**Background**

We build patrol aircraft for companies that watch pipelines, forests and borders. Their crews work from clearings and tracks with no runway, and multirotors turn back too soon. We need a fixed-wing VTOL surveillance drone: it takes off and lands upright, and flies its route on the wing. We'll build 100 a year. It is a mid-priced product, and crews must be able to change damaged parts.

**Goals**

- Carry a downward camera of up to 1.5 kg. The present one weighs 0.9 kg and measures 104 x 84 x 56 mm, with a lens 60 mm across and 56 mm long. Its picture must not blur from the drives.
- Fly 100 km at 80 km/h on one charge, with a fifth left.
- Hover for 4 minutes in all, with a fifth left, and with total lift thrust of at least 1.8 times the weight.
- Still land upright when the energy for cruising is used up.
- Read airspeed within 5 per cent at any throttle.
- Be rigged by two people in 10 minutes with hand tools.

**Constraints**

- Span 3.3 m.
- Take-off mass 20 kg. The rules we fly under end at 25 kg.
- Supply 44.4 V nominal, as in our other aircraft.
- Flight load factor 3.8.
- Level touchdown at 1.4 m/s sink.
- Surfaces from -15 °C to 60 °C in the sun.
- Taken apart, each piece lies on a van floor of 2.4 by 1.4 m.
- One person can cut all drive power from outside without reaching through a propeller's disc.

The designer's answer:

### What the flight asks for

I size for 22.1 kg with the full camera, because a first mass tally already passes 20 kg. The weight is 217 N.

- **Hover:** 54 N a rotor. A 610 mm propeller sweeps 0.29 m², so the ideal power is 54^1.5 / √(2 x 1.225 x 0.29) = 470 W. With real losses, four rotors draw about 3.2 kW, or 72 A.
- **Cruise:** at an assumed lift-to-drag ratio of 12, drag is 18 N. 18 N x 22 m/s = 400 W, or about 600 W from the battery.
- **One rotor at full thrust alone:** 110 N at the end of its tube, which twists the wing.

Hover takes five times the power of cruise. That settles the layout.

### Choices that shape the aircraft

| Choice | Taken | Rejected, and why |
|---|---|---|
| Lift and cruise | Four fixed lift rotors, one nose propeller | Multirotor: 80% of 1.42 kWh at 3.2 kW lasts 21 minutes, or 28 km. Tilting rotors: fewer motors, but a jammed tilt loses the aircraft |
| Tail | V-tail on one tube from the pod | Tail on lengthened lift tubes: each wing piece would be about 2.0 x 1.5 m, too wide for the van |
| Energy | Separate lift and cruise packs | One common battery: once flat, no landing |
| Wing skin | Plywood | Formed plastic: over 1,476 mm and 40 K it grows about 5 mm against the carbon spar |

The rotors stand at x 605 and -575 (x forward from the main spar) and 565 mm out. Their midpoint is x 15, close to the expected balance at x 20. The rear lift discs pass about 38 mm behind the wing's trailing edge, and the front ones clear the nose propeller's disc by about as much.

### A wing that comes off with one bolt

With 1.11 m² of wing, each panel lifts 98 N in level flight. At 3.8 g the root moment is 3.8 x 98 x 0.69 m = 257 N m. A 35 x 31 carbon tube (1,620 mm³) takes it at 160 MPa. It slides in glass-fibre sleeves out to the lift tube's ribs. Beyond its end the spar caps, 10 x 3 carbon about 42 mm apart, see 118 N m / 42 mm / 30 mm² = 94 MPa.

Twist needs a second support. A rear rotor pulling alone loads the 8 mm root pin, 196 mm behind the joiner, with 110 x 599 / 196 = 336 N. One M4 bolt through a tongue only keeps the panel from sliding off. A blind-mate plug in the root rib joins power and signals as the wing slides home, with 60 A contacts against 45 A peak.

### Carrying the lift tubes

Each tube is 25 x 21 carbon, held by two saddles 195 mm apart between two 6 mm ribs. The weak section is where the motor leads enter: an 11.5 mm hole in the upper wall. There 54 N m, with both rotors at full thrust, gives about 117 MPa before the hole's own stress rise, which has yet to be worked out against the tube's strength. The wing's skins, with their grain at 45 degrees, carry the twist.

### Drives against their loads

| Axis | Needed | Given |
|---|---|---|
| Lift rotor, direct | 1.55 N m in hover | 1.75 rated, 3.1 peak |
| Nose propeller, direct | about 0.8 N m in cruise (500 W at 6,000 rpm) | 0.8 rated, 2.7 peak |
| Aileron | about 0.2 N m at 22 m/s | 1 rated, 2 peak |
| Ruddervator | about 0.05 N m | 0.8 rated, 1.5 peak |

The bought motors carry their propellers on two ball bearings each. Servo arm and horn are both 22 mm long and parallel, so surface and servo turn alike.

### Hinges that must not bind in the sun

The control surfaces are nylon and the wing is wood and carbon. From the lug beside the horn to the outermost aileron lug is 480 mm, so 40 K adds 480 x 0.00011 x 40 = 2.1 mm. Only the lug beside the horn locates the surface, in a 6.5 mm slot. The outermost slot is 14.5 mm wide for a 6 mm lug.

### Honest airspeed behind a propeller

The pitot tube runs through the hollow motor shaft and opens ahead of the spinner, in air that no propeller has touched. Static holes there would read the pressure that builds up before the nose. The static ports therefore sit flush in both flanks of the tail cone, where I expect the pressure of the free stream. A tee averages them in a sideslip, and stands 72 mm above them so that water runs out.

### A steady camera

Four gel isolators of 4 N/mm under a 0.9 kg camera and its tray give about 20 Hz. The rotors turn at 70 Hz in hover, so roughly a tenth of their shake gets through.

### Pieces and processes at 100 a year

No family here repays an injection mould, so most shapes come from flat stock or powder.

| Pieces | Material | Process, and what it asks |
|---|---|---|
| Two pod halves, 1.5 mm | ABS | Drawn into a hollow mould; 2 degrees of draft |
| Wing and tail skins, 1.2 and 0.8 mm | Plywood | Laser, bent hot; single curvature between straight-tapered sections |
| Frames, ribs, webs, deck, 3 and 6 mm | Plywood | Laser; tabs and half laps locate them |
| Nose strips and spars | Spruce | Sawn and routed |
| Cowl, hatches, covers, tips, control surfaces, tail hub, fin | PA12 | Powder printing; hollow parts need outlets |
| Saddles, caps, motor mounts | Aluminium 6061-T6 | Milled |
| Firewall, camera tray, cooling plates, root tongues | Aluminium 6061-T6 | Laser |
| Spinner, backplate, tail socket, static ports | Aluminium 6061-T6 | Turned |
| Gear bows, 5 mm; skids | Aluminium 7075-T6; 6061-T6 | Laser and rolled; bent square tube |
| Spar caps, joiner, tubes, hinge rods | Carbon | Bought to length |

A laminated pod would be lighter and stiffer, but takes far more handwork per shell.

### Power, leads and the plug that stops it

Two 7 Ah packs in series feed the lift rotors, and two 25 Ah packs the nose motor. The avionics draw on both through diodes. Motor leads run inside the lift tubes and tail servo leads inside the tail tube. Each drive rail has a solid-state relay that conducts only while an arming plug sits in the tail cone. Pulling it stops all five drives and leaves the avionics alive.

### Building and servicing

The deck and frames slot together and take most of the electronics. The left pod half goes on, then the seam strips, tail tube and hatch rims, then the right half. Wings and tail are built apart. Packs and avionics are reached through two latched hatches, the camera through a belly cover, and the nose drive with the cowl off. A hinge rod draws out through the wing tip. Crews can unscrew damaged wings, lift tubes, motors and landing gear, but not the tail: it is bonded to its tube, and the tube to the pod. It needs a joint that opens, which isn't in the model yet.

### Check against the brief

| Target | Verdict |
|---|---|
| Span 3.3 m | Met: 3,300 mm |
| 20 kg | Missed: about 21.5 kg with the 0.9 kg camera and 22.1 kg with 1.5 kg; under 25 kg. Cruise packs cut to a bare 100 km would save only 15% of 5.1 kg, or 0.8 kg, so before release the airframe must be made lighter, unless you accept 22.1 kg |
| 44.4 V | Met: two 22.2 V packs in series |
| 1.5 kg camera, steady picture | Load allowed for; picture to be tested |
| 100 km | To be tested; 0.8 x 1.11 kWh / 0.6 kW x 80 km/h = 118 km |
| 4 minutes of hover | To be tested; 0.8 x 7 Ah / 72 A = 4.7 minutes, less the avionics' share |
| Thrust 1.8 times weight | Missed at 44.4 V: 440 / 217 = 2.0 on fresh packs, but 2.0 x (44.4 / 50.4)² = 1.6 at nominal voltage. The lift motors need a faster winding |
| Landing with cruise packs flat | Not shown: the packs are separate, but through the diodes the avionics drain the lift packs too once the cruise packs' voltage is lower. That draw must be worked out and taken off the hover reserve |
| Airspeed within 5% | To be tested and calibrated in flight |
| 3.8 g | To be tested; the joiner's 160 MPa and the caps' 94 MPa must be compared with their makers' strengths, and the glued ribs between them need a load test |
| 1.4 m/s touchdown | To be tested; about 420 N a leg x 167 mm / 150 mm³ = 468 MPa, against a yield near 500. That is close for an estimate: the load must be worked out in full, and the bows widened if it rises |
| -15 to 60 °C | Hinges met; bonded ABS to be tested |
| Van floor | Met: pod with tail 2.10 x 0.84 m, wing with tube 1.54 x 1.26 m, with the joiner drawn out and the lift propellers turned along the wing |
| Rigging in 10 minutes | To be tested |
| Cutting the drives | Met: the plug's loop is about 160 mm inboard of the nearest disc, reached from behind |
| Mid-range cost | Not costed |

Some weak spots stay open. The nose motor cruises at its full rating on an assumed drag, so it needs a stronger successor unless flights show less torque. A hard landing on one skid may bend the bows; you have yet to say whether spares will do. The formed walls meet closely at the wing stub's trailing edge, so that corner of the pod has little tolerance; if a trial forming fails there, the edge must be made thicker.

I don't accept the rain that the hatch gaps, the open camera window and the cooling gap round the spinner let in, because water on the open 44.4 V boards could start a fire or bring the aircraft down. Both boards therefore get a waterproof silicone coating once they are soldered, with the plug contacts masked, and their plugs are packed with insulating grease; the model shows neither yet. A spray test from ahead and above has to prove this before release.

The 20 kg stays missed, by 2.1 kg with the full camera. Smaller cruise packs would leave 1.3 kg to find in the airframe. It has to be worked out how much the wing skins (1.4 kg) and the pod halves (1.1 kg) can lose and still carry 3.8 g and the touchdown. The model doesn't have this lighter airframe yet.

design.py (build123d, millimetres) builds the pieces and their assembly, and ends with product, the parts list, where each made piece names the folder of its shop programs. Its other words: bodies: what moves as one, the first standing still; joins: how the copies of a body hold; joints: a tree, each at 0 in the pose drawn; stops: copies that meet at the end of a range; loops: pins that close a linkage; springs: their two ends; cables: drawn only; order: each copy with the way it comes from, and how far; show: about six seconds of the product at work; yearly: how many are made in a year; spec: the ratings, loads, sizes and flows of such a product; drives: what moves each axis; tools: tool points with their payload; balances: it walks, flies, swims or balances. Part 1 of 5:

FILE: design.py
"""Fixed-wing VTOL surveillance drone: four lift rotors on two tubes, a nose propeller, a V-tail and skids.

x points forward from the main spar, y to the left wing, z up from the floor. Pieces are drawn for the left side.
"""
import math
from bisect import bisect
from dataclasses import dataclass
from functools import cache

from build123d import *


# Stock and fits
SKIN, TAIL_SKIN = 1.2, 0.8
POD_WALL = 1.5
PLY, THICK_PLY = 3, 6
BOND = 0.15  # glue line
BUTT, EDGE_BOND = 0.09, 0.6  # the pod's halves end so far short of their joint, and the skins of the trailing edge
SLOT_PLAY = 0.2  # tabs and half laps in plywood
EYE_PLAY = 0.03  # of the reamed eyes of hinges and linkages
SEAM = 0.5  # gap round hatches and covers, and at the wing root
DRAFT, LEAD_IN = 2, 0.5
CLEAR = {2.2: 2.5, 3: 3.4, 4: 4.5}  # clearance holes
PILOT = {2.2: 1.7}  # for tapping screws
SUNK_HEAD = 6.72  # ISO 10642 M3
CLINCH_NUT = (3, 4.2, 0.9, 6.3, 1.5)  # thread, barrel and its length, flange and its thickness
PLY_NUT = (3, 5, 2.8, 10, 1)  # the same for the nuts that are bonded into plywood
PITCH = {2.5: 0.45, 3: 0.5, 4: 0.7, 10: 1.5}
FAR = 4000  # reach of a cut that goes through all

# Pod: x, half width, belly, back, fullness of the section (2 is an ellipse)
POD_ROWS = [(-755, 19, 256, 294, 2), (-650, 42, 223, 321, 2.3), (-550, 63, 190, 341, 2.6), (-450, 82, 165, 356, 2.9), (-350, 97, 153, 368, 3.2),
            (-250, 107, 150, 380, 3.2), (-100, 114, 150, 395, 3.2), (50, 115, 151, 401, 3.2), (200, 113, 155, 399, 3.2), (300, 107, 162, 394, 3.2),
            (400, 94, 180, 388, 2.9), (480, 77, 206, 381, 2.7), (550, 57, 241, 366, 2.3), (610, 30, 282, 342, 2)]
POD_TAIL, POD_NOSE = POD_ROWS[0][0], POD_ROWS[-1][0]
POD_SECTIONS, POD_OVERRUN = 30, 6
COWL_X = 432  # seam of the nose cowl
COWL_PEG, COWL_PEG_AT, COWL_GUSSET = (6, 6), (76, 288), (16, 8)  # diameter and length; y and z; length and thickness
COWL_SCREWS, COWL_SEAT, DECK_TONGUE = [(COWL_X + 6, y) for y in (-11, 11)], 3, 12
FRAME_RELIEF, RELIEF_RUN_OUT = 0.7, 2  # the formed wall stays thicker at back and belly: the frames stand so much further off there, and glue fills the gap
SEAM_STRIP = (20, 1.2)  # width and thickness of the strips behind the joint of the halves
STUB_FLARE = [(138, -0.3), (130, 0), (124, 0.6), (118, 2), (112, 4.2), (106, 7), (94, 15), (82, 24), (70, 33), (58, 42)]  # y, growth of the root fairing
FLARE_AFT, FLARE_DOWN, FLARE_UP, FLARE_EDGE = 1.8, 1, 0.05, 0.2  # per mm of growth

# Hatches: front x, rear x, half width at the front, half width at the rear
FRONT_HATCH, REAR_HATCH = (388, 66, 68, 77), (-100, -468, 77, 50)
HATCH_RADIUS, HATCH_FLOOR = 28, 310
RIM_WALL, RIM_BAR, RIM_LEDGE, RIM_LAP, RIM_BOND, RIM_ROOM = 2, 6, 5, 4.5, 0.5, 9
TONGUE, TONGUE_DROP = (18, 20, 2), 2.3
NAIL_NOTCH, NAIL_ROOM = (7, 16), (9, 12, 3.5)  # a hatch is lifted here
SLIDE_PAD, SLIDE_BLOCK, SLIDE_SCREWS = (50, 10, 2), (30, 8, 12), ((-10, 0), (10, 0))
SLIDE_BACK, SLIDE_TRAVEL = 42, 3  # middle of the pad behind the hatch's front edge; its stroke
STRIKER, STRIKER_ANGLE, PAD_RAMP = (5, 6, 6.5), 65, (1.5, 0.5)  # length, width and depth of the wedge under a hatch, its slope; lead-in under the pad's nose
HATCH_PEG_AT, HATCH_PEG = {FRONT_HATCH: (363, -46), REAR_HATCH: (-116, -46)}, (3, 14)
PEG_BOSS, PEG_EAR = (7, 5), (10, 3)  # diameter and depth of the boss; width and thickness of the rim's ear
SLIDE_PIN, SLIDE_PIN_DROP = (3, 60), 8
SLIDE_SPRING = dict(wire=0.5, outer=4.8, active_coils=11, free_length=24, fitted_length=17)
PUCK_X, PUCK = -66, (36, 10)  # satellite antenna
PUCK_LEAD_X, GROMMET = -91, (2.4, 6.8, 3, 8, 0.8)  # bore, barrel and its length, flange and its thickness
AERIAL_X, AERIAL = -540, (9, 8)
DIPOLE = (10, 108)  # the radio's main antenna stands inside the pod
AERIAL_HOLE, SMA_THREAD, SMA_STUD = 6.6, (6.35, 0.7), 9  # SMA bulkhead stud, 1/4-36
SMA_NUT, SMA_NUT_DEPTH = (9, 2), 3  # across flats and height; its seat under the outer face

# Frames and decks, by the x or z of their middle
FIREWALL_X, GEAR_FRAME_X, FRONT_FRAME_X, REAR_FRAME_X, BAY_FRAME_X = 558, 182, 51, -152, -500
NOSE_FRAME_X = COWL_X - THICK_PLY / 2
TAIL_FRAME_X = (-645, -705)
DECK_Z, DECK_HALF, DECK_SHOULDER, DECK_TAPER = 198.5, 76, 86, (310, -360, 50)
DECK_WAIST, DECK_NOSE = (372, 70), 38  # x and half width beside the relays; half width at the nose frame
DECK_TOP, DECK_UNDER = DECK_Z + PLY / 2, DECK_Z - PLY / 2
SHELF_Z, SHELF_HALF = 296.5, 66
TAB = 40
EARS = {FRONT_FRAME_X: (340, 385), REAR_FRAME_X: (340, 363)}  # from and to z of the arms that reach into the wing stubs
LOWER_WINDOW_TOP, UPPER_WINDOW = 283, (160, SHELF_Z + PLY / 2 - 1, 372)
STUB_RIB_Y = 127
NOSE_PLATE_Z, PLATE = 270, 1.5
FIREWALL, FIREWALL_SIZE, FIREWALL_HOLES = 3, (70, 62, 6), [(y, z) for y in (-25, 25) for z in (-25, 25)]
MOTOR_FRAME_X, MOTOR_FRAME, MOTOR_WAY = FIREWALL_X - (FIREWALL + THICK_PLY) / 2, (90, 262, 347, 22), 52  # width, from and to z, corner; its opening
CHEEK_Y, CHEEK_Z, CHEEK_TABS, CHEEK_TAB = 37, (266, 336), (284, 326), 12

# Wing and tail sections in per cent of the chord: the inside of the skins. Clark Y and NACA 0010
STATIONS = (0, 1.25, 2.5, 5, 10, 15, 20, 30, 40, 50, 60, 70, 80, 90, 100)
CLARK_UPPER = (3.5, 5.45, 6.5, 7.9, 9.6, 10.69, 11.36, 11.7, 11.4, 10.52, 9.15, 7.35, 5.22, 2.75, 0)
CLARK_LOWER = (3.5, 1.93, 1.47, 0.93, 0.42, 0.15, 0.03, 0, 0, 0, 0, 0, 0, 0, 0)
NACA = (0, 1.58, 2.18, 2.96, 3.9, 4.46, 4.78, 5, 4.84, 4.41, 3.8, 3.05, 2.19, 1.15, 0)
NACA_LOWER = tuple(-h for h in NACA)
WING_ROOT, WING_TIP = (130, 153, 415, 337), (1650, 90, 244, 356)  # y, x of the nose, chord, z of the trailing edge
TAIL_ROOT, TAIL_TIP = (24, -1139, 195, 0), (478, -1300, 106, 0)  # in the plane of the panel
WING_RIBS = (133.5, 222, 310, 398, 535, 595, 730, 865, 1050, 1237, 1420, 1595)  # close together where the lift tube twists the wing
SADDLE_RIBS = WING_RIBS[4:6]
TAIL_RIBS = (112, 290, 450)
WING_TIP_ROWS = ((1607, 0, 0, 1), (1622, 0, 3, 0.93), (1635, 4, 17, 0.72), (1644, 22, 50, 0.42), (1650, 52, 88, 0.05))  # y, nose and edge drawn in, thickness
TAIL_TIP_ROWS = ((462, 0, 0, 1), (468, 1, 2, 0.9), (473, 5, 9, 0.68), (478, 24, 36, 0.25))
TIP_WALL, SPIGOT = 1.6, 9
FLAP_GAP, FLAP_WALL, LUG_WIDTH = 1.5, 0.9, 6
AILERON_FLOATS, RUDDERVATOR_FLOATS = (2, 0, 2, 4), (0, 1.5, 2.5)  # the lug beside the horn locates; at the others the nylon may slide so far each way in heat and cold
AILERON_TIP_GAP, RUDDERVATOR_TIP_GAP = 3.5, 2.5  # room for the nylon to grow
HORN_RIB, ROD_SCREW_AT, ROD_SCREW, ROD_WINDOW = 3, 5.5, (3, 4), (80, 24)  # the window's distance from the tip, and its length
RIB_RIM, RIB_WINDOW = 6, 100

# Wing root, for 3.8 g. Sleeves, pin and tongue are bonded with the wing on its joiner, which sets their distance
JOINER_X, JOINER_Z = 24, 365
JOINER, SLEEVE = (35, 31, 1183), (37, 35.2)  # outside, bore, length
SLEEVE_END = SADDLE_RIBS[1] - THICK_PLY / 2  # the outer saddle rib stops the joiner
ROOT_PIN_X, ROOT_PIN_Z, ROOT_PIN, ROOT_PIN_HOLE = -172, 349, (8, 24), 8.1
ROOT_LOCK_X, ROOT_LOCK = -6, (32, 10)
ROOT_LOCK_Y, ROOT_LOCK_FLOOR = STUB_RIB_Y - THICK_PLY / 2 - ROOT_LOCK[1] / 2 - BOND, 365
ROOT_BOLT_X, ROOT_BOLT_Z, ROOT_BOLT_HOLE, ROOT_BOLT_SINK = -10, 385, 4.1, 7.5
ROOT_TONGUE_Z, ROOT_TONGUE, ROOT_TONGUE_HEAD = 376.5, (12, 5), (16, 6)
ROOT_PLUG_X, ROOT_PLUG_Z = -58, 358
PLUG_FLANGE, PLUG_SHELL, PLUG_BACK, PLUG_HOLES, PLUG_POWER = (70, 14, 5), (47, 10), 9, (-31, 31), (-18, -6, 6, 18)

# Servos and linkages
SERVO_LENGTH, SERVO_HEIGHT, SERVO_AXIS, SERVO_NECK = 30, 31, 8, 4.5
SERVO_EAR, SERVO_EAR_THICK, SERVO_EAR_AT, SERVO_LEAD = 6, 1.5, 20, -14
SERVO_PLUG_WAY = (11, 5)  # a mated pair of servo plugs is drawn out through it
SERVO_EARS = (SERVO_AXIS - SERVO_LENGTH - SERVO_EAR / 2, SERVO_AXIS + SERVO_EAR / 2)
HORN, HORN_THICK, LINK_PIN = 22, 2, (2, 6)
CLEVIS_LENGTH, CLEVIS_FORK, PUSHROD_D, PUSHROD_LENGTH = 17, 8, 2.5, 34
SERVO_REACH = 58  # from the hinge to the servo's axis
COVER, COVER_SEAT = (44, 60), 1.2
COVER_AT = (SERVO_REACH + SERVO_AXIS - SERVO_LENGTH / 2, 19)
COVER_SCREWS = [(COVER_AT[0] + x, COVER_AT[1] + y) for x in (-16, 16) for y in (-26, 26)]

# Lift tubes and what hangs on them
BOOM_Y, BOOM_Z = 565, 314
BOOM_D, BOOM_WALL, BOOM_SEAT = 25, 2, 25.05
ROTOR_X = (605, -575)
SADDLE_X = (65, -130)
SADDLE = (20, 54, 50)  # length, width, height above the tube's axis
SADDLE_WINDOW, SADDLE_WINDOW_Z = (36, 30), 32
SADDLE_HOLES = [(x, y) for x in (-5, 5) for y in (-22, 22)]
SADDLE_SIDE_Z, CLAMP_GAP, CAP_EAR, CAP_WALL = 41, 1, 6, 3
SADDLE_PLATE = (30, 16, 3)  # spreads the pull of two screws over the plywood
CAP_PIN, CAP_PIN_HOLE, SADDLE_THREAD = (3, 6), 2.98, 11
LEAD_X, LEAD_SLEEVE, LEAD_HOLE = (-38, -76), (12, 9, 20), 11.5  # where the phases go down into the tube
LEAD_SLOT, LEAD_SLOT_Z = 16, 358  # height and middle of the leads' way through the saddle ribs
MOUNT_D, MOUNT_HALF, MOUNT_FLOOR, MOUNT_WALL = 54, 15, 3.5, 2
MOUNT_END, MOUNT_NECK, MOUNT_STOP, MOUNT_PASSAGE = 70, 35, 28, 20  # from the rotor's axis: end of the clamp, its root, the tube's end
MOUNT_BLEND, MOUNT_SLEEVE = 6.5, 29
MOUNT_PIN_X, MOUNT_NOTCH = -31.5, (6, 3.05)  # a pin in a notch of the tube's end sets the rotor's axis upright
PINCH_X, PINCH_Z, PINCH_HALF, PINCH_LOW, PINCH_BLEND = (-64, -52), -19.5, 6, -23.5, 4.5
SLIT, SLIT_SAW, SLIT_AT = 1.5, 50, (-56, -34.5)  # width, diameter and last centre of the saw
LIFT_BOLTS, LIFT_OPENING, LIFT_LEAD = 32, 14, (17, 9)  # bolt circle; opening under the shaft; middle and width of the lead slot
LIFT_MOTOR = (76, 31, 70, 12)  # diameter, height, stator diameter, shaft
PROP_BOLTS, PROP_HUB, PROP_PLATE, PROP_PILOT = 20, (32, 7), (28, 2), 4
LIFT_BLADE = [(13, 17, 0, 5.6), (30, 25, 8, 5.6), (55, 37, 18, 5), (90, 50, 18, 4.6), (140, 50, 13, 4), (200, 41, 10, 3.2), (260, 28, 7, 2.2), (305, 17, 6, 1.4)]  # radius, chord, pitch, thickness
ROTORS = [("front left", ROTOR_X[0], BOOM_Y, 87, -1), ("rear left", ROTOR_X[1], BOOM_Y, -13, 1),
          ("front right", ROTOR_X[0], -BOOM_Y, 69, 1), ("rear right", ROTOR_X[1], -BOOM_Y, 97, -1)]  # name, x, y, angle of the blades, sense from above
ESC_Y, ESC_PLATE, ESC_WINDOW = 461, (100, 108), (78, 84)
ESC_X = sum(LEAD_X) / 2
ESC_PLATE_HOLES = [(x, y) for x in (-43, 43) for y in (-47, 47)]

# Cruise drive
THRUST_Z = 312
CRUISE_MOTOR, CRUISE_BOLTS = (50, 58, 42, 10), 30
SPINNER_D, SPINNER_LENGTH, SPINNER_WALL, SPINNER_SKIRT, SPINNER_DEPTH, SPINNER_PLAY = 52, 54, 1.5, 10, 47, 0.08
BACKPLATE, BACKPLATE_LIP, BACKPLATE_SCREW, BACKPLATE_THREAD, BACKPLATE_BORE = 9, 1.5, 5.5, 7, 10.1
NOSE_HUB, BLADE_NOTCH = (26, 12), (24, 23)
NOSE_BLADE = [(10, 14, 0, 9), (28, 17, 25, 8), (60, 33, 35, 6), (100, 42, 25, 5), (150, 41, 18, 3.6), (200, 32, 14, 2.4), (228, 17, 13, 1.2)]
NOSE_SHAFT, NOSE_WASHER = 37, (20, 10.5, 2)  # M10, beyond the motor
PITOT_D, PITOT_WAY, PITOT_TIP, PITOT_LENGTH = 4, 5, 692, 160
PITOT_BUSH, PITOT_BUSH_SEAT = (5.54, 4.06, 6), 5.5  # wrapped bush 4 x 5.5 x 6 in the spinner's point
PITOT_HOLDER, PITOT_HOLES, PITOT_PILOT = (12, 14, 4.5), 56, 12  # boss diameter, its length, thickness of the foot

# Static pressure: a flush port in each flank of the tail cone, where the air has the pressure of the free stream at any throttle
STATIC_X, STATIC_BORE = -460, 1.4
STATIC_SPIGOT, STATIC_FLANGE = (5, 1.8), (11, 2)  # diameter and length
BARB_STEM, BARB_CREST, BARB_TIP, BARB_LENGTH, BARB_CONE, BARB_LAND = 3, 3.6, 2.8, 7, 2.5, 0.5  # for silicone hose 4 x 2.5
STATIC_HOSE, STATIC_TEE, STATIC_TEE_Z = 4, 6, 333  # the hose's diameter; size and height of the tee's body

# Tail
TAIL_Z, TAIL_SLOPE = 275, 28
TAIL_TUBE, TAIL_TUBE_D, TAIL_TUBE_WALL = (-1158, -635), 30, 1.5
SOCKET_D, SOCKET_BORE, SOCKET_LENGTH, SOCKET_STOP = 34, 30.1, 124, 25
SOCKET_PIN_X, SOCKET_PIN, HUB_BOLT_X, HUB_BOSS = -675, (4, 35), -1106, 18.5
HUB_ROWS = [(-1096, 18), (-1185, 18), (-1260, 14), (-1336, 6)]  # x, radius
HUB_ROOM = [(-1190, 15), (-1260, 12), (-1320, 5)]
HUB_WAY, HUB_SPIGOT, HUB_SLOT, HUB_SLOT_X = 12, 14, (68, 8), -1230
HUB_CHEEKS = [(TAIL_ROOT[0] + HUB_SPIGOT, 14), (108, 6)]  # y and half width of the fork that holds a tail spar
FIN_ROWS = [(272, -1135, -1331, 7), (250, -1156, -1334, 7), (212, -1208, -1340, 6), (165, -1287, -1353, 4), (133, -1358, -1368, 1.6)]  # z, nose, edge, thickness
FIN_TABS, FIN_TAB, FIN_TAB_Z = (-1176, -1245), (20, 3, 12), 260

GEAR_BLOCK, GEAR_WALL, GEAR_SOLE, GEAR_TAB = (36, 76), 4, 16, 25
BOW_X = (GEAR_FRAME_X + (PLY + GEAR_BLOCK[0]) / 2, REAR_FRAME_X - (THICK_PLY + GEAR_BLOCK[0]) / 2)
BOW_TOP, BOW_THICK, BOW_RADIUS, BOW_WIDTH, BOW_FOOT, BOW_LOW = 148, 5, 112, 36, 22, 0.5
BOW_HOLES = [(x, y) for x in (-8, 8) for y in (-12, 12)]  # far from the block's edges, over which a landing pries the bow
GEAR_NUT = (4, 6, 6, 11, 1.5)  # its flange bears on the inside of the block's sole
FOOT_HOLES, FOOT_WASHER = (-5, 5), (7, 3.2, 0.5)
SKID_Y, SKID, SKID_WALL, SKID_CORNER = 205, 12, 1.5, 2.5
SKID_REAR, SKID_BEND, SKID_RADIUS, SKID_ANGLE, SKID_TIP = -270, 305, 100, 32, 30
BOW_HALF = SKID_Y + SKID / 2  # inside of the leg
INSERT, SMALL_INSERT = (4, 5, 8), (3, 4, 4)  # thread, outside, length

# Batteries, camera and electronics: length, width, height
PACK_X, CRUISE_PACK, LIFT_PACK = 183, (210, 62, 92), (210, 62, 36)
PACK_PLUG, PACK_PLUG_DROP, PACK_EDGE = (10, 22, 10), 18, 3
STRAP_X, STRAP = (142, 240), (20, 1.5)
PACK_STOP, PACK_POST = (110, 30), (40, 128)
PACK_PAD, PACK_SQUEEZE = (18, 120, 10), 2.5  # width, height and thickness of the foam, which takes packs of 206 to 215
DIVIDER_LAP, DIVIDER_HOOK, DIVIDER_RIM = 16, 10, 22
CAMERA_X, CAMERA, LENS, CAMERA_WINDOW = -52, (104, 84, 56), (60, 56), 72
CAMERA_HOLES = [(x, y) for x in (-40, 40) for y in (-49, 49)]
CAMERA_WAY, BELLY_OPENING = (110, 112, 6), (136, 120, 12)  # length, width, corner: the camera goes in and out through the belly
BELLY_SCREW_X, BELLY_SPOT, BELLY_SEAT = (CAMERA_X - 61, CAMERA_X + 61), 0.4, 2.2  # depth of the head's seat, and of the cover's on its rim
DAMPER, DAMPER_THREAD, DAMPER_AT = (15, 15), 6, [(x, y) for x in (-66, 66) for y in (-52, 52)]
BOARD, STANDOFF = 1.6, 10
POWER_BOARD, POWER_BOARD_X = (120, 100), -52
REGULATOR_BOARD, REGULATOR_BOARD_X = (150, 96), -335
BOARD_MARGIN = {REGULATOR_BOARD: 5, POWER_BOARD: 14}  # of the screws: those of the distribution board stand over the belly's opening
BOARD_CORNER, UNIT_THREAD, PORT_HEIGHT = 3, 7, 3
UNIT_EAR = (8, 10, 2)
POWER_IN, POWER_OUT_Y, POWER_FEED = (42, 14), 38, (-52, 0)  # pads and plug of the distribution board
POWER_OUT = [(ROOT_PLUG_X - POWER_BOARD_X + x, hand * POWER_OUT_Y) for hand in (1, -1) for x in PLUG_POWER]
IN_HOLE, OUT_HOLE = 5, 2.9  # for wires of 8 and 12 AWG
REGULATOR_PORTS = {"cruise feed": (68, -21), "lift feed": (68, -32), "autopilot": (69, 0), "camera": (68, 27),
                   "left wing": (46, 41), "right wing": (46, -41), "left tail": (-28, 41), "right tail": (-28, -41)}
AUTOPILOT_PORTS = {"cruise": (34, -14), "airspeed": (22, -14), "lift sense": (10, -14), "cruise sense": (34, 14), "switch": (-22, -14), "board": (-10, 0),
                   "radio": (-34, 14), "compass": (-34, -14)}
LIFT_ESC, CRUISE_ESC, RADIO, COMPASS, AIRSPEED, RELAY = (62, 32, 16), (72, 42, 22), (54, 30, 14), (44, 40, 14), (24, 18, 10), (44, 30, 18)
AUTOPILOT, AUTOPILOT_X, AUTOPILOT_PAD = (84, 44, 22), -215, 4
RADIO_AT, COMPASS_AT = (-448, 26), (-462, -24)
CRUISE_ESC_X, AIRSPEED_X, RELAY_X, RELAY_Y = 480, 391, 366, 36
MAIN_FUSE, MAIN_FUSE_X, FUSE_STUDS, SMALL_FUSE, SMALL_FUSE_X = (52, 22, 20), 315, 30, (26, 12, 14), 338  # MIDI and mini blade holders, lying across the deck
SWITCH_X, SWITCH_THREAD, SWITCH_BODY, PANEL_GRIP = -575, (7, 0.75), (11, 18), 1.9
ARMING_X, ARMING_THREAD, ARMING_BODY, ARMING_BARREL = -545, (12, 1), (15, 14), 7  # in the tail cone's left flank, clear of all five propellers
ARMING_PLUG, ARMING_LOOP, ARMING_GRIP = (9, 10), (28, 20, 6), 0.04
FLANK_HOLES = {SWITCH_X: SWITCH_THREAD[0] + SLOT_PLAY, ARMING_X: ARMING_THREAD[0] + SLOT_PLAY}
STATIC_HOLE = STATIC_SPIGOT[0] + SLOT_PLAY


ON_FLOOR = (Align.CENTER, Align.CENTER, Align.MIN)
HANGING = (Align.CENTER, Align.CENTER, Align.MAX)


def closed(first, second):
    """The wire round two curves that run the same way."""
    return Wire([first, second, *(Edge.make_line(first @ t, second @ t) for t in (0, 1) if (first @ t - second @ t).length > 1e-4)])


def foil_curve(points, side, out=0.0):
    """One side of an aerofoil through its points, from the nose back, moved outward by out."""
    ways = [Vector(0, 0, side), *((b - a).normalized() for a, b in zip(points, points[2:])), Vector(-1, 0, 0)]
    moved = [p + Vector(w.Z, 0, -w.X) * side * out for p, w in zip(points, ways)]
    return Edge.make_spline(moved, parameters=[math.sqrt(s) for s in STATIONS])


def lens_section(plane, chord, thickness, edge, lead=0.0):
    """A NACA section in a plane: its nose lies lead ahead of the origin along x, and its trailing edge is edge thick."""
    sides = [[plane.from_local_coords((lead - chord * s / 100, side * (thickness * h / 10 + edge * s / 200))) for s, h in zip(STATIONS, NACA)] for side in (1, -1)]
    return closed(*(foil_curve(points, 1) for points in sides))


@dataclass(frozen=True)
class Panel:
    """A tapered wing or tail panel along y, with three spars and a hinged flap. side is 1 above and -1 below."""
    root: tuple
    tip: tuple
    upper: tuple
    lower: tuple
    depth: float  # factor on the section's thickness
    wall: float  # thickness of the skins
    nose: float  # depth of the solid nose strip, as a part of the chord
    nose_lap: float  # depth of the nose spar behind it, on which both skins are bonded
    ribs: tuple
    tip_rows: tuple
    spar: float  # place of the main spar, as a part of the chord
    cap: tuple  # width and thickness of its caps
    spar_start: float
    rear_start: float
    flap_start: float
    flap_chord: float
    rod: float  # hinge rod
    lugs: tuple
    floats: tuple  # the flap's room to each side of each lug
    horn: float  # y of the linkage
    servo: float  # thickness of the servo
    servo_z: float  # its axis above the hinge
    thick_ribs: tuple = ()

    @property
    def start(self):
        return self.root[0] + SEAM

    @property
    def end(self):
        return self.tip_rows[0][0]

    def station(self, y):
        """x of the nose, chord, and z of the trailing edge."""
        part = (y - self.root[0]) / (self.tip[0] - self.root[0])
        return [a + (b - a) * part for a, b in zip(self.root[1:], self.tip[1:])]

    def curve(self, y, side, out=0.0, nose_in=0, edge_in=0, thin=1):
        nose, chord, z = self.station(y)
        middle = (max(self.upper) + min(self.lower)) / 2
        heights = [z + (middle + (h - middle) * thin) * self.depth * chord / 100 for h in (self.upper if side > 0 else self.lower)]
        return foil_curve([Vector(nose - nose_in - (chord - nose_in - edge_in) * s / 100, y, h) for s, h in zip(STATIONS, heights)], side, out)

    def section(self, y, out=0.0, reach=1.0, rounding=()):
        """The outline at y, out from the inside of the skins, from the nose back over reach of its length."""
        sides = [self.curve(y, side, out, *rounding) for side in (1, -1)]
        return closed(*(edge.trim(0, reach) if reach < 1 else edge for edge in sides))

    def body(self, y0, y1, out=0.0, reach=1.0):
        return Solid.make_loft([self.section(y, out, reach) for y in (y0, y1)], ruled=True)

    def nose_x(self, y):
        nose, chord, _ = self.station(y)
        return nose - self.nose * chord

    def skin_curve(self, y, side, out=0.0):
        """From the nose strip to the trailing edge."""
        inside, curve = self.curve(y, side), self.curve(y, side, out)
        start = self.curve(y, side, self.wall).intersect(Plane.YZ.offset(self.nose_x(y) - BOND))[0]
        return curve.trim(*(curve.closest_points(point)[0] for point in (start, inside @ (1 - EDGE_BOND / inside.length))))

    def skin(self, side):
        return Solid.make_loft([closed(self.skin_curve(y, side), self.skin_curve(y, side, self.wall)) for y in (self.start, self.end - SEAM)], ruled=True)

    @cache
    def samples(self, y, side):
        return self.curve(y, side).positions([k / 120 for k in range(120, -1, -1)])

    def height(self, x, y, side):
        """z of the inside of a skin."""
        points = self.samples(y, side)
        k = min(max(bisect([p.X for p in points], x), 1), len(points) - 1)
        a, b = points[k - 1], points[k]
        return a.Z + (b.Z - a.Z) * (x - a.X) / (b.X - a.X)

    def middle(self, x, y):
        return Vector(x, y, (self.height(x, y, 1) + self.height(x, y, -1)) / 2)

    def rib_thickness(self, y):
        return THICK_PLY if y in self.thick_ribs else PLY

    def spar_x(self, y):
        nose, chord, _ = self.station(y)
        return nose - self.spar * chord

    def hinge_x(self, y):
        nose, chord, _ = self.station(y)
        return nose - chord + self.flap_chord

    def hinge(self, y):
        a, b = (self.middle(self.hinge_x(v), v) for v in (self.flap_start, self.end))
        return a + (b - a) * ((y - a.Y) / (b.Y - a.Y))

    def flap_radius(self, y):
        a, b = (self.height(self.hinge_x(v), v, 1) + self.wall - self.hinge(v).Z for v in (self.flap_start, self.end))
        return a + (b - a) * (y - self.flap_start) / (self.end - self.flap_start)

    def rear_spar_x(self, y):
        return self.hinge_x(y) + self.flap_radius(self.flap_start) + FLAP_GAP + PLY / 2

    def hinge_plane(self, y):
        """On the hinge line: x forward, y along the hinge."""
        return plane_along(self.hinge(y), self.hinge(y + 1))

    def spar_edge(self, line, y, side, width):
        """The point of a spar line up to which a spar of that width fits under the skin."""
        z = side * min(side * self.height(line(y) + d, y, side) for d in (-width / 2, width / 2))
        return Vector(line(y), y, z - side * BOND)

    def spar_ends(self, line, side, width):
        first = self.spar_start if line == self.spar_x else self.rear_start
        return [self.spar_edge(line, y, side, width) for y in (first, self.ribs[-1] + PLY / 2)]

    def spar_plane(self, line):
        """Under a spar: x along it, z up."""
        return Plane((line(0), 0, 0), x_dir=(line(1) - line(0), 1, 0), z_dir=(0, 0, 1))

    def spar_face(self, line, behind=0.0):
        """The upright plane so far behind a spar line; it looks forward."""
        plane = self.spar_plane(line)
        return Plane(plane.origin, plane.x_dir, -plane.y_dir).offset(-behind)

    def nose_back(self, y):
        """x of the nose spar's rear face."""
        return self.nose_x(y) - self.nose_lap / self.spar_face(self.nose_x).z_dir.X

    def core(self, y0, y1, reach, wall=0.0):
        """The room between the skins behind the nose spar, less the glue and a wall."""
        return self.body(y0, y1, -BOND - wall, reach).split(self.spar_face(self.nose_x, self.nose_lap + BOND + wall), Keep.BOTTOM)

    def flap_notch(self):
        """Corners of what is cut from the skins for the flap."""
        lip = self.flap_radius(self.flap_start) / 2 + FLAP_GAP
        return [(self.hinge_x(y) + d, y) for y, d in ((self.flap_start, lip), (self.tip[0], lip), (self.tip[0], -2 * self.flap_chord), (self.flap_start, -2 * self.flap_chord))]

    @property
    def tab(self):
        """Height of the tabs in the rear spar."""
        return 2 * self.rod - 1

    @property
    def rod_screw(self):
        """Place of the hinge rod's set screw along the hinge: beside the horn, away from its lug."""
        return math.copysign(ROD_SCREW_AT, min((self.horn - y for y in self.lugs), key=abs))

    def lead(self, along):
        """A point of the servo's lead, along the hinge from the linkage."""
        return self.hinge_plane(self.horn).from_local_coords((SERVO_REACH + SERVO_LEAD, along, self.servo_z))

    @property
    def cover_z(self):
        """Inner face of the servo cover, from the hinge."""
        return self.servo_z - self.servo / 2 - 0.3


WING = Panel(WING_ROOT, WING_TIP, CLARK_UPPER, CLARK_LOWER, depth=1.08, wall=SKIN, nose=0.015, nose_lap=8, ribs=WING_RIBS, tip_rows=WING_TIP_ROWS,
             spar=WING_ROOT[1] / WING_ROOT[2], cap=(10, 3), spar_start=131, rear_start=137,
             flap_start=868, flap_chord=56, rod=3, lugs=(890, 1095, 1340, 1575), floats=AILERON_FLOATS, horn=1085, servo=15, servo_z=2, thick_ribs=(WING_RIBS[0], *SADDLE_RIBS))
TAIL = Panel(TAIL_ROOT, TAIL_TIP, NACA, NACA_LOWER, depth=0.95, wall=TAIL_SKIN, nose=0.03, nose_lap=8, ribs=TAIL_RIBS, tip_rows=TAIL_TIP_ROWS,
             spar=0.2, cap=(6, 1), spar_start=9, rear_start=25,
             flap_start=115, flap_chord=40, rod=2, lugs=(140, 275, 438), floats=RUDDERVATOR_FLOATS, horn=150, servo=10, servo_z=0)
TAIL_PLACES = [Location((0, 0, TAIL_Z), (slope, 0, 0)) for slope in (TAIL_SLOPE, 180 - TAIL_SLOPE)]
AILERON_SPLIT = (WING.flap_start + WING.end) / 2  # printed in two lengths


def plane_along(a, b):
    """The plane at a whose y points to b and whose x is level."""
    along = (b - a).normalized()
    ahead = along.cross(Vector(0, 0, 1)).normalized()
    return Plane(a, x_dir=ahead, z_dir=ahead.cross(along))


def under_wing(x, y):
    """The plane of the wing's flat underside, at a point of it."""
    return plane_along(*(Vector(x, v, WING.station(v)[2] - SKIN) for v in (y, y + 1)))


def pod_row(x):
    """Half width, belly, back and fullness on smooth curves through the rows."""
    rates = [[(v - u) / (b[0] - a[0]) for u, v in zip(a, b)] for a, b in zip(POD_ROWS, POD_ROWS[1:])]
    slopes = [rates[0], *([(p + q) / 2 for p, q in zip(a, b)] for a, b in zip(rates, rates[1:])), rates[-1]]
    slopes[-1] = [2 * r - s for r, s in zip(rates[-1], slopes[-2])]
    k = min(max(bisect([row[0] for row in POD_ROWS], x) - 1, 0), len(rates) - 1)
    h = POD_ROWS[k + 1][0] - POD_ROWS[k][0]
    t = (x - POD_ROWS[k][0]) / h
    return [(1 + 2 * t) * (1 - t) ** 2 * a + t * (1 - t) ** 2 * h * p + t * t * (3 - 2 * t) * b + t * t * (t - 1) * h * q
            for a, b, p, q in zip(POD_ROWS[k], POD_ROWS[k + 1], slopes[k], slopes[k + 1])][1:]


def pod_section(x, wall):
    """The left half of the pod's outline at x, wall inside its outer face. It leans in from the middle plane by the draft."""
    row, ahead = pod_row(x), pod_row(x + 1)
    half, low, high = (v + way * wall * math.hypot(1, w - v) for v, w, way in zip(row, ahead, (-1, 1, -1)))
    lean, step, points = half * math.tan(math.radians(DRAFT)), math.pi / 12, []
    for k in range(13):
        s, c = math.sin(k * step), math.cos(k * step)
        r = (abs(s) ** row[3] + abs(c) ** row[3]) ** (-1 / row[3])
        points.append(Vector(x, half * r * s, (low + high) / 2 - ((high - low) / 2 - lean * r * s) * r * c))
    side = Edge.make_spline(points, [Vector(0, way * half, lean) * step for way in (1, -1)], parameters=list(range(13)), scale=False)
    return Wire([side, Edge.make_line(points[-1], points[0])])


@cache
def pod_body(wall=0.0):
    """The left half of the pod as a solid that runs a little past both ends."""
    first, step = POD_TAIL - POD_OVERRUN, (POD_NOSE - POD_TAIL + 2 * POD_OVERRUN) / POD_SECTIONS
    return Solid.make_loft([pod_section(first + k * step, wall) for k in range(POD_SECTIONS + 1)])


@cache
def stub_body(wall=0.0):
    """The wing's root section, flaring into the pod."""
    nose, chord, z = WING_ROOT[1:]
    sections = []
    for y, grow in STUB_FLARE:
        sides = []
        for side, heights, swell in ((1, CLARK_UPPER, FLARE_UP), (-1, CLARK_LOWER, -FLARE_DOWN)):
            points = [Vector(nose + grow * (1 - s / 100) ** 3 - (chord + FLARE_AFT * grow * (s / 100) ** 3) * s / 100, y,
                             z + h * WING.depth * chord / 100 + grow * (swell * min(s / 10, 1) ** 0.5 + (side > 0) * FLARE_EDGE * (s / 100) ** 6))
                      for s, h in zip(STATIONS, heights)]
            edge = foil_curve(points, side, SKIN - wall)
            sides.append(edge.trim(0, 1 - max(7 - 1.2 * grow ** 2, 1.8 + grow / 16) / edge.length) if wall else edge)  # the two walls meet ahead of the edge
        sections.append(closed(*sides))
    return Solid.make_loft(sections)


def on_back(x):
    """The plane that touches the pod's back on its middle line."""
    slope = pod_row(x + 0.5)[2] - pod_row(x - 0.5)[2]
    return Plane((x, 0, pod_row(x)[2]), x_dir=(1, 0, slope), z_dir=(-slope, 0, 1))


def on_flank(x):
    """The plane that touches the pod's left flank where it is widest."""
    (half, low, high, _), slope = pod_row(x), pod_row(x + 0.5)[0] - pod_row(x - 0.5)[0]
    return Plane((x, half, (low + high) / 2), x_dir=(1, slope, 0), z_dir=(-slope, 1, 0))


def back_height(x, y):
    half, low, high, fullness = pod_row(x)
    return (low + high) / 2 + ((high - low) / 2 - abs(y) * math.tan(math.radians(DRAFT))) * (1 - abs(y / half) ** fullness) ** (1 / fullness)


def hatch_outline(hatch, grow=0.0):
    front, rear, front_half, rear_half = hatch
    with BuildSketch(Plane.XY.offset(HATCH_FLOOR)) as outline:
        Polygon((front, -front_half), (front, front_half), (rear, rear_half), (rear, -rear_half), align=None)
        fillet(outline.vertices(), HATCH_RADIUS)
        if grow:
            offset(amount=grow)
    return outline.sketch


def back_openings():
    with BuildSketch(Plane.XY.offset(HATCH_FLOOR)) as holes:
        with Locations((PUCK_X, 0), (PUCK_LEAD_X, 0), (AERIAL_X, 0)):
            Circle(AERIAL_HOLE / 2)
    with BuildSketch(Plane.XY.offset(ROOT_LOCK_FLOOR)) as slot:
        with Locations((ROOT_LOCK_X, ROOT_LOCK_Y)):
            SlotOverall(*(size + 2 * BOND for size in ROOT_LOCK))
    return [*hatch_outline(FRONT_HATCH).faces(), *hatch_outline(REAR_HATCH).faces(), *holes.sketch.faces(), *slot.sketch.faces()]


def belly_openings():
    """For the gear blocks and the camera's cover"""
    with BuildSketch() as holes:
        with Locations(*[(x, 0) for x in BOW_X]):
            RectangleRounded(GEAR_BLOCK[0] + 2 * BOND, GEAR_BLOCK[1] + 2 * BOND, 5 + BOND)
        with Locations((CAMERA_X, 0)):
            RectangleRounded(*BELLY_OPENING)
    return holes.sketch.faces()


# ---------------------------------------------------------------- pod

@cache
def pod_half():
    with BuildPart() as half:
        add([pod_body(), stub_body()])
        add(pod_body(POD_WALL).fuse(stub_body(POD_WALL)), mode=Mode.SUBTRACT)
        with Locations((POD_TAIL, WING_ROOT[0], 0)):
            Box(COWL_X - POD_TAIL, WING_ROOT[0] - BUTT, FAR, align=(Align.MIN, Align.MAX, Align.MIN), mode=Mode.INTERSECT)
        extrude(back_openings(), amount=FAR, dir=(0, 0, 1), mode=Mode.SUBTRACT)
        extrude(belly_openings(), amount=DECK_Z, dir=(0, 0, 1), mode=Mode.SUBTRACT)
        with Locations(on_flank(STATIC_X)):
            Cylinder(STATIC_HOLE / 2, 6 * POD_WALL, mode=Mode.SUBTRACT)
    return half.part


def mirrored(left):
    with BuildPart() as right:
        add(left)
        mirror(about=Plane.XZ, mode=Mode.REPLACE)
    return right.part


def make_left_pod_half():
    with BuildPart() as half:
        add(pod_half())
        for x, d in FLANK_HOLES.items():
            with Locations(on_flank(x)):
                Cylinder(d / 2, 6 * POD_WALL, mode=Mode.SUBTRACT)
    return half.part


def make_right_pod_half():
    return mirrored(pod_half())


def make_nose_cowl():
    """Comes off forward, once the propeller is off, and bares the motor and its controller."""
    front = Plane.YZ.offset(COWL_X + SEAM)
    with BuildPart() as cowl:
        add(pod_body())
        add(pod_body(POD_WALL), mode=Mode.SUBTRACT)
        with BuildPart():  # gussets for the two pegs, and a pad that is screwed to the deck's tongue from below
            with Locations(front * Pos(COWL_PEG_AT[0] - COWL_GUSSET[1] / 2, COWL_PEG_AT[1])):
                Box(2 * COWL_GUSSET[0], COWL_GUSSET[1], COWL_GUSSET[0], align=(Align.MIN, Align.CENTER, Align.MIN))
            with Locations(front):
                Box(TAB / 2, DECK_UNDER, DECK_TONGUE, align=Align.MIN)
            add(pod_body(POD_WALL / 2), mode=Mode.INTERSECT)
        with Locations(front):
            Box(FAR, FAR, POD_NOSE - COWL_X - SEAM, align=ON_FLOOR, mode=Mode.INTERSECT)
        with Locations(front * Pos(*COWL_PEG_AT)):
            Cylinder(COWL_PEG[0] / 2, COWL_PEG[1], align=HANGING)
        chamfer(cowl.edges().group_by(Axis.X)[0], 2 * LEAD_IN)
        mirror(about=Plane.XZ)
        with Locations(*[(x, y, DECK_UNDER - COWL_SEAT) for x, y in COWL_SCREWS]):
            Cylinder(3.2, 4 * COWL_SEAT, align=HANGING, mode=Mode.SUBTRACT)
            Cylinder(CLEAR[3] / 2, COWL_SEAT, align=ON_FLOOR, mode=Mode.SUBTRACT)
    return cowl.part


SEAM_STRIPS = [(1, PUCK_X - PUCK[0] / 2, FRONT_FRAME_X - THICK_PLY), (1, TAIL_FRAME_X[0] + PLY, BAY_FRAME_X - PLY),
               (-1, BOW_X[0] + GEAR_BLOCK[0] / 2 + PLY, NOSE_FRAME_X - THICK_PLY), (-1, FRONT_FRAME_X + THICK_PLY, GEAR_FRAME_X - PLY),
               (-1, BAY_FRAME_X + PLY, BOW_X[1] - GEAR_BLOCK[0] / 2 - PLY), (-1, TAIL_FRAME_X[0] + PLY, BAY_FRAME_X - PLY)]  # back (1) or belly (-1), from and to x
ANTENNA_NUTS = [on_back(x) * Location((0, 0, -SMA_NUT_DEPTH), (180, 0, 0)) for x in (PUCK_X, AERIAL_X)]


def make_seam_strip(number):
    """Bonded into the left half between two frames, it lines the right half up and laps their joint. Those on the back hold the antennas' nuts"""
    side, rear, front = SEAM_STRIPS[number - 1]
    nuts = [place for place in ANTENNA_NUTS if side > 0 and rear < place.position.X < front]
    with BuildPart() as strip:
        with Locations((rear, 0, TAIL_Z)):
            Box(front - rear, SEAM_STRIP[0] / 2, TAIL_Z, align=(Align.MIN, Align.MIN, Align.MIN if side > 0 else Align.MAX))
        add(pod_body(POD_WALL + BOND + SEAM_STRIP[1]), mode=Mode.SUBTRACT)
        for nut in nuts:
            with Locations(nut):
                Cylinder(SMA_NUT[0] - 2, 2 * SMA_NUT[1])
        add(pod_body(POD_WALL + BOND), mode=Mode.INTERSECT)
        mirror(about=Plane.XZ)
        for nut in nuts:
            with BuildSketch(Plane(nut)):
                RegularPolygon(SMA_NUT[0] / 2 + BOND, 6, major_radius=False)
            extrude(amount=SMA_NUT[1], mode=Mode.SUBTRACT)
            with Locations(nut):
                Hole(AERIAL_HOLE / 2)
    return strip.part


def latch_plane(hatch):
    return on_back(hatch[0] - SLIDE_BACK)


def peg_plane(hatch):
    """On a hatch over the peg that keeps it from sliding; z is the way that it swings about its tongue."""
    x, y = HATCH_PEG_AT[hatch]
    z = back_height(x, y)
    slope = (z - PEG_BOSS[1] - pod_row(hatch[1])[2]) / (x - hatch[1])
    return Plane((x, y, z), x_dir=(1, 0, slope), z_dir=(-slope, 0, 1))


STRIKER_X = SLIDE_PAD[0] / 2 + SEAM - SLIDE_TRAVEL  # front end of the hatch's slot
STRIKER_RUN = STRIKER[2] / math.tan(math.radians(STRIKER_ANGLE))


def hatch_lid(hatch):
    with BuildPart() as lid:
        extrude(hatch_outline(hatch, -SEAM), amount=FAR, dir=(0, 0, 1))
        add(pod_body(), mode=Mode.INTERSECT)
        add(pod_body(POD_WALL), mode=Mode.SUBTRACT)
        mirror(about=Plane.XZ)
        with Locations(on_back(hatch[1]) * Pos(2, 0, -TONGUE_DROP)):  # the tongue goes under the pod's skin
            Box(*TONGUE, align=HANGING)
            with Locations((TONGUE[0] / 4, 0, 0)):
                Box(TONGUE[0] / 2, TONGUE[1], TONGUE_DROP)
        with BuildSketch(latch_plane(hatch)):  # lets the slide's pad through when it is drawn back
            with Locations((-SLIDE_TRAVEL, 0)):
                RectangleRounded(SLIDE_PAD[0] + 2 * SEAM, SLIDE_PAD[1] + 2 * SEAM, 3)
        extrude(amount=4 * POD_WALL, both=True, mode=Mode.SUBTRACT)
        with Locations(latch_plane(hatch) * Pos(STRIKER_X + SEAM, 0, -STRIKER[2])):  # the wedge drives the pad back as the hatch is shut
            Box(STRIKER[0] - SEAM, STRIKER[1], STRIKER[2] - POD_WALL / 2, align=(Align.MIN, Align.CENTER, Align.MIN))
        with BuildSketch(Plane(latch_plane(hatch) * Location((STRIKER_X, 0, 0), (90, 0, 0)))):
            Polygon((-STRIKER_RUN, STRIKER[2]), (-STRIKER_RUN, -STRIKER[2]), (STRIKER_RUN, -STRIKER[2]), align=None)
        extrude(amount=SLIDE_PAD[1] / 2, both=True, mode=Mode.SUBTRACT)
        with Locations(peg_plane(hatch) * Pos(0, 0, -PEG_BOSS[1])):
            Cylinder(PEG_BOSS[0] / 2, PEG_BOSS[1] - POD_WALL / 2, align=ON_FLOOR)
            Hole(HATCH_PEG[0] / 2 + BOND / 2)
        with BuildSketch(on_back(hatch[0])):
            RectangleRounded(*NAIL_NOTCH, 3)
        extrude(amount=4 * POD_WALL, both=True, mode=Mode.SUBTRACT)
    return lid.part


def make_front_hatch():
    return hatch_lid(FRONT_HATCH)


def make_rear_hatch():
    return hatch_lid(REAR_HATCH)


SLIDE_SEAT = -SLIDE_BLOCK[0] / 2 - SLIDE_SPRING["fitted_length"]  # where the spring bears
SLIDE_HOUSING = SLIDE_SEAT - 6

def hatch_rim(hatch):
    """The ledge under a hatch, with the housing of its latch"""
    with BuildPart() as rim:
        extrude(hatch_outline(hatch, RIM_LAP) - hatch_outline(hatch, -RIM_LEDGE), amount=FAR, dir=(0, 0, 1))
        split(bisect_by=Plane.YZ.offset(hatch[1] + 3 * RIM_LEDGE))
        add(pod_body(POD_WALL + RIM_BAR), mode=Mode.SUBTRACT)
        with BuildPart(mode=Mode.SUBTRACT):  # the sides are thinner than the bar that carries the latch
            add(pod_body(POD_WALL + RIM_BOND + RIM_WALL))
            split(bisect_by=Plane.YZ.offset(hatch[0] - HATCH_RADIUS - RIM_WALL), keep=Keep.BOTTOM)
        with Locations(latch_plane(hatch) * Pos(SLIDE_HOUSING, 0, 0)):
            Box(SLIDE_BACK + RIM_LEDGE - SLIDE_HOUSING, SLIDE_BLOCK[1] + 3 * RIM_WALL, SLIDE_BLOCK[2] + RIM_WALL, align=(Align.MIN, Align.CENTER, Align.MAX))
        add(pod_body(POD_WALL + BOND), mode=Mode.INTERSECT)
        with BuildPart(mode=Mode.SUBTRACT):  # room for the glue under the skin
            extrude(hatch_outline(hatch, RIM_ROOM) - hatch_outline(hatch, -RIM_WALL), amount=FAR, dir=(0, 0, 1))
            split(bisect_by=Plane.YZ.offset(hatch[0] - HATCH_RADIUS / 2), keep=Keep.BOTTOM)
            add(pod_body(POD_WALL + RIM_BOND), mode=Mode.SUBTRACT)
        mirror(about=Plane.XZ)
        with Locations(on_back(hatch[0])):
            Box(*NAIL_ROOM, align=(Align.MAX, Align.CENTER, Align.MAX), mode=Mode.SUBTRACT)
        with Locations(peg_plane(hatch) * Pos(0, 0, -PEG_BOSS[1] - SEAM)):
            Box(hatch[0] - HATCH_PEG_AT[hatch][0], *PEG_EAR, align=(Align.MIN, Align.CENTER, Align.MAX))
            Cylinder(PEG_EAR[0] / 2, PEG_EAR[1], align=HANGING)
            CounterSinkHole(HATCH_PEG[0] / 2 + BOND, HATCH_PEG[0] / 2 + 2 * LEAD_IN, counter_sink_angle=60)
        with Locations(latch_plane(hatch)):
            with Locations((STRIKER_X + STRIKER[0] / 2, 0, 0)):
                Box(*(size + 2 * SEAM for size in STRIKER), align=HANGING, mode=Mode.SUBTRACT)
            with Locations((-SLIDE_TRAVEL / 2, 0, 0)):
                Box(SLIDE_BLOCK[0] + SLIDE_TRAVEL, SLIDE_BLOCK[1] + SEAM, SLIDE_BLOCK[2] + SEAM, align=HANGING, mode=Mode.SUBTRACT)
            with Locations((SLIDE_SEAT, 0, 0)):
                Box(-SLIDE_SEAT, SLIDE_SPRING["outer"] + 1, SLIDE_BLOCK[2] - 1, align=(Align.MIN, Align.CENTER, Align.MAX), mode=Mode.SUBTRACT)
            with Locations(Location((SLIDE_HOUSING, 0, -SLIDE_PIN_DROP), (0, 90, 0))):
                Cylinder(SLIDE_PIN[0] / 2 + BOND, SLIDE_PIN[1], align=ON_FLOOR, mode=Mode.SUBTRACT)
    return rim.part


def make_front_hatch_rim():
    return hatch_rim(FRONT_HATCH)


def make_rear_hatch_rim():
    return hatch_rim(REAR_HATCH)


BELLY_SCREWS = [Pos(x, 0, pod_row(x)[1]) for x in BELLY_SCREW_X]


def belly_patch(grow, outer, inner):
    """The part of the belly round the camera that lies between two depths under its outer face."""
    length, width, corner = BELLY_OPENING
    with BuildPart() as patch:
        with BuildSketch():
            with Locations((CAMERA_X, 0)):
                RectangleRounded(length + 2 * grow, width + 2 * grow, corner + grow)
        extrude(amount=DECK_Z)
        add(pod_body(outer), mode=Mode.INTERSECT)
        add(pod_body(inner), mode=Mode.SUBTRACT)
        mirror(about=Plane.XZ)
    return patch.part


def make_belly_cover():
    """The camera looks through its window. The air that comes in round the spinner cools motor, controller and packs, and leaves round the lens"""
    with BuildPart() as cover:
        add(belly_patch(-SEAM, 0, POD_WALL))
        with Locations(*BELLY_SCREWS), Locations((0, 0, BELLY_SPOT)):
            Cylinder(4, BELLY_SEAT - BELLY_SPOT, align=ON_FLOOR)
            Cylinder(3.2, POD_WALL, align=HANGING, mode=Mode.SUBTRACT)
            Hole(CLEAR[3] / 2)
        with Locations((CAMERA_X, 0, 0)):
            Cylinder(CAMERA_WINDOW / 2, DECK_Z, align=ON_FLOOR, mode=Mode.SUBTRACT)
    return cover.part


def make_belly_rim():
    with BuildPart() as rim:
        add(belly_patch(RIM_LAP, POD_WALL + BOND, POD_WALL + RIM_BAR))
        with BuildSketch():
            with Locations((CAMERA_X, 0)):
                RectangleRounded(*CAMERA_WAY)
        extrude(amount=DECK_Z, mode=Mode.SUBTRACT)
        with Locations(*BELLY_SCREWS), Locations((0, 0, BELLY_SEAT)):
            Cylinder(4.5, BELLY_SEAT, align=HANGING, mode=Mode.SUBTRACT)
            Hole(SMALL_INSERT[1] / 2)
    return rim.part


def make_latch_slide():
    with BuildPart() as slide:
        with Locations((0, 0, BOND)):
            Box(*SLIDE_BLOCK, align=HANGING)
            with Locations(*SLIDE_SCREWS):
                Hole(PILOT[2.2] / 2, SLIDE_PIN_DROP - SLIDE_PIN[0] + SEAM)
        with Locations(Location((0, 0, -SLIDE_PIN_DROP), (0, 90, 0))):
            Cylinder(SLIDE_PIN[0] / 2 + BOND, SLIDE_BLOCK[0], mode=Mode.SUBTRACT)
    return slide.part


def make_latch_pad():
    """Reaches over the hatch; the slide's spring holds it there."""
    with BuildPart() as pad:
        with BuildSketch(Plane.XY.offset(BOND)):
            RectangleRounded(*SLIDE_PAD[:2], 3)
        extrude(amount=SLIDE_PAD[2])
        chamfer(pad.edges().group_by(Axis.Z)[-1], 0.6)
        with BuildSketch(Plane.XZ):  # the ramp under its nose draws the hatch down
            with Locations((SLIDE_PAD[0] / 2, BOND)):
                Polygon((-PAD_RAMP[0], 0), (0, 0), (0, PAD_RAMP[1]), align=None)
        extrude(amount=SLIDE_PAD[1], both=True, mode=Mode.SUBTRACT)
        with Locations((0, 0, SLIDE_PAD[2] + BOND)), GridLocations(4, 1, 3, 1):  # thumb grooves
            Box(2, SLIDE_PAD[1], 1, mode=Mode.SUBTRACT)
        with Locations(*SLIDE_SCREWS):
            Hole(CLEAR[2.2] / 2)
    return pad.part


def make_latch_spring():
    return make_tube(SLIDE_SPRING["outer"], SLIDE_SPRING["outer"] - 2 * SLIDE_SPRING["wire"], SLIDE_SPRING["fitted_length"])


def pod_lining(x, thickness=PLY, gap=BOND):
    """The outline of a frame at x, a glue line inside the skin: y across, z up."""
    plane = Plane.YZ.offset(x + math.copysign(thickness / 2, x))
    half, low, high, _ = pod_row(x)
    with BuildSketch() as lining:
        add(plane.to_local_coords((pod_body(POD_WALL + gap) & Face.make_rect(FAR, FAR, plane)).face()))
        mirror(about=Plane.YZ)
        scale(by=(1 + RELIEF_RUN_OUT / half, 1 - 2 * FRAME_RELIEF / (high - low), 1), about=(0, (low + high) / 2, 0), mode=Mode.INTERSECT)
    return lining.sketch


def window(width, low, high, radius=12):
    with BuildSketch() as opening:
        with Locations((0, (low + high) / 2)):
            RectangleRounded(width, high - low, radius)
    return opening.sketch


def mortise(x, y, length, width):
    with BuildSketch() as slot:
        with Locations((x, y)):
            Rectangle(length + SLOT_PLAY, width + SLOT_PLAY)
    return slot.sketch


def vented_mortise(z, thickness):
    """For the tab of a level plate, with a way for cooling air above it."""
    return [mortise(0, z, TAB, thickness), window(TAB / 2, z - thickness / 2, z + 8, 1)]


def box_mortises():
    """For the motor box: its floor and its cheeks."""
    return [*vented_mortise(NOSE_PLATE_Z, PLATE), *(mortise(way * CHEEK_Y, z, THICK_PLY, CHEEK_TAB) for way in (1, -1) for z in CHEEK_TABS)]


def main_frame(x):
    """Ties the wing stubs to the deck"""
    low, high = EARS[x]
    with BuildPart() as frame:
        with BuildSketch(Plane.YZ.offset(x)):
            add(pod_lining(x, THICK_PLY))
            with Locations((0, (low + high) / 2)):
                Rectangle(2 * STUB_RIB_Y - THICK_PLY, high - low)
                Rectangle(2 * STUB_RIB_Y + THICK_PLY, (high - low) / 2)
            add(window(2 * DECK_HALF, DECK_TOP - 1, LOWER_WINDOW_TOP, 6), mode=Mode.SUBTRACT)
            add(mortise(0, DECK_Z, 2 * DECK_HALF, PLY), mode=Mode.SUBTRACT)
            add(mortise(0, SHELF_Z, 2 * TAB, PLY), mode=Mode.SUBTRACT)
            add(window(*UPPER_WINDOW), mode=Mode.SUBTRACT)
            if x < REAR_HATCH[0]:  # open under the hatch
                add(window(2 * (REAR_HATCH[2] + RIM_ROOM), high - 20, high + 60), mode=Mode.SUBTRACT)
            add(window(2 * DECK_TAPER[2], DECK_UNDER - 28, DECK_UNDER - 10, 8), mode=Mode.SUBTRACT)
        extrude(amount=THICK_PLY / 2, both=True)
    return frame.part


def make_front_main_frame():
    return main_frame(FRONT_FRAME_X)


def make_rear_main_frame():
    return main_frame(REAR_FRAME_X)


def make_nose_frame():
    with BuildPart() as frame:
        with BuildSketch(Plane.YZ.offset(NOSE_FRAME_X)):
            add(pod_lining(NOSE_FRAME_X, THICK_PLY))
            add([*vented_mortise(DECK_Z, PLY), *box_mortises()], mode=Mode.SUBTRACT)
            add([window(116, DECK_TOP + 14, NOSE_PLATE_Z - 14, 18), window(56, NOSE_PLATE_Z + 6, 364, 8)], mode=Mode.SUBTRACT)
            with Locations((0, COWL_PEG_AT[1])), GridLocations(2 * COWL_PEG_AT[0], 1, 2, 1):
                Circle(COWL_PEG[0] / 2 + BOND, mode=Mode.SUBTRACT)
        extrude(amount=THICK_PLY / 2, both=True)
    return frame.part


def make_motor_cheek():
    with BuildPart() as cheek:
        with BuildSketch(Plane.XZ):
            with Locations((0, sum(CHEEK_Z) / 2)):
                Rectangle(MOTOR_FRAME_X - NOSE_FRAME_X - THICK_PLY, CHEEK_Z[1] - CHEEK_Z[0])
                with GridLocations(52, 1, 2, 1):  # cooling air
                    Circle(21, mode=Mode.SUBTRACT)
            with Locations(*[(0, z) for z in CHEEK_TABS]):
                Rectangle(MOTOR_FRAME_X - NOSE_FRAME_X + THICK_PLY, CHEEK_TAB)
        extrude(amount=THICK_PLY / 2, both=True)
    return cheek.part


def make_motor_frame():
    """Front of the motor box. The firewall is screwed to it from ahead, and the motor's heat reaches no plastic shell"""
    with BuildPart() as frame:
        with BuildSketch(Plane.YZ.offset(MOTOR_FRAME_X)):
            add(window(*MOTOR_FRAME))
            add(box_mortises(), mode=Mode.SUBTRACT)
            with Locations((0, THRUST_Z)):
                Circle(MOTOR_WAY / 2, mode=Mode.SUBTRACT)
                SlotCenterToCenter(PITOT_HOLES, PITOT_HOLDER[0] - 1, mode=Mode.SUBTRACT)
                with Locations(*FIREWALL_HOLES):
                    Circle((PLY_NUT[1] + SLOT_PLAY) / 2, mode=Mode.SUBTRACT)
        extrude(amount=THICK_PLY / 2, both=True)
    return frame.part


def make_gear_frame():
    with BuildPart() as frame:
        with BuildSketch(Plane.YZ.offset(GEAR_FRAME_X)):
            add(pod_lining(GEAR_FRAME_X, gap=BOND / 3))  # its ends lie where the formed wall is thinnest
            Rectangle(FAR, 2 * DECK_UNDER, mode=Mode.INTERSECT)
            with Locations((0, DECK_Z)):
                Rectangle(TAB, PLY)
        extrude(amount=PLY / 2, both=True)
    return frame.part


def make_bay_frame():
    with BuildPart() as frame:
        with BuildSketch(Plane.YZ.offset(BAY_FRAME_X)):
            add(pod_lining(BAY_FRAME_X))
            add([mortise(0, DECK_Z, TAB, PLY), window(2 * DECK_TAPER[2], DECK_TOP + 10, 326, 30)], mode=Mode.SUBTRACT)
        extrude(amount=PLY / 2, both=True)
    return frame.part


def tail_frame(x):
    with BuildPart() as frame:
        with BuildSketch(Plane.YZ.offset(x)):
            add(pod_lining(x))
            with Locations((0, TAIL_Z)):
                Circle(SOCKET_D / 2 + SLOT_PLAY / 2, mode=Mode.SUBTRACT)
        extrude(amount=PLY / 2, both=True)
    return frame.part


def make_front_tail_frame():
    return tail_frame(TAIL_FRAME_X[0])


def make_rear_tail_frame():
    return tail_frame(TAIL_FRAME_X[1])


def make_firewall():
    with BuildPart() as wall:
        with BuildSketch(Plane.YZ.offset(FIREWALL_X)):
            with Locations((0, THRUST_Z)):
                RectangleRounded(*FIREWALL_SIZE)
                Circle(PITOT_PILOT / 2, mode=Mode.SUBTRACT)
                with PolarLocations(CRUISE_BOLTS / 2, 4, 45):
                    Circle(CLEAR[4] / 2, mode=Mode.SUBTRACT)
                with GridLocations(PITOT_HOLES, 1, 2, 1):
                    Circle(1.5, mode=Mode.SUBTRACT)  # M3
                with Locations((0, -CRUISE_LEAD)):
                    Circle(LEAD_HOLE / 2, mode=Mode.SUBTRACT)
                with Locations(*FIREWALL_HOLES):
                    Circle(CLEAR[3] / 2, mode=Mode.SUBTRACT)
        extrude(amount=FIREWALL / 2, both=True)
    return wall.part


def unit_holes(size, x=0, y=0):
    """The holes in the two ears of a bought electric unit."""
    return [(x + way * (size[0] + UNIT_EAR[0]) / 2, y) for way in (-1, 1)]


def board_holes(size, x=0):
    return [(x + i * (size[0] / 2 - BOARD_MARGIN[size]), j * (size[1] / 2 - BOARD_MARGIN[size])) for i in (-1, 1) for j in (-1, 1)]


CRUISE_LEAD = 19  # the phases enter the motor so far below its axis
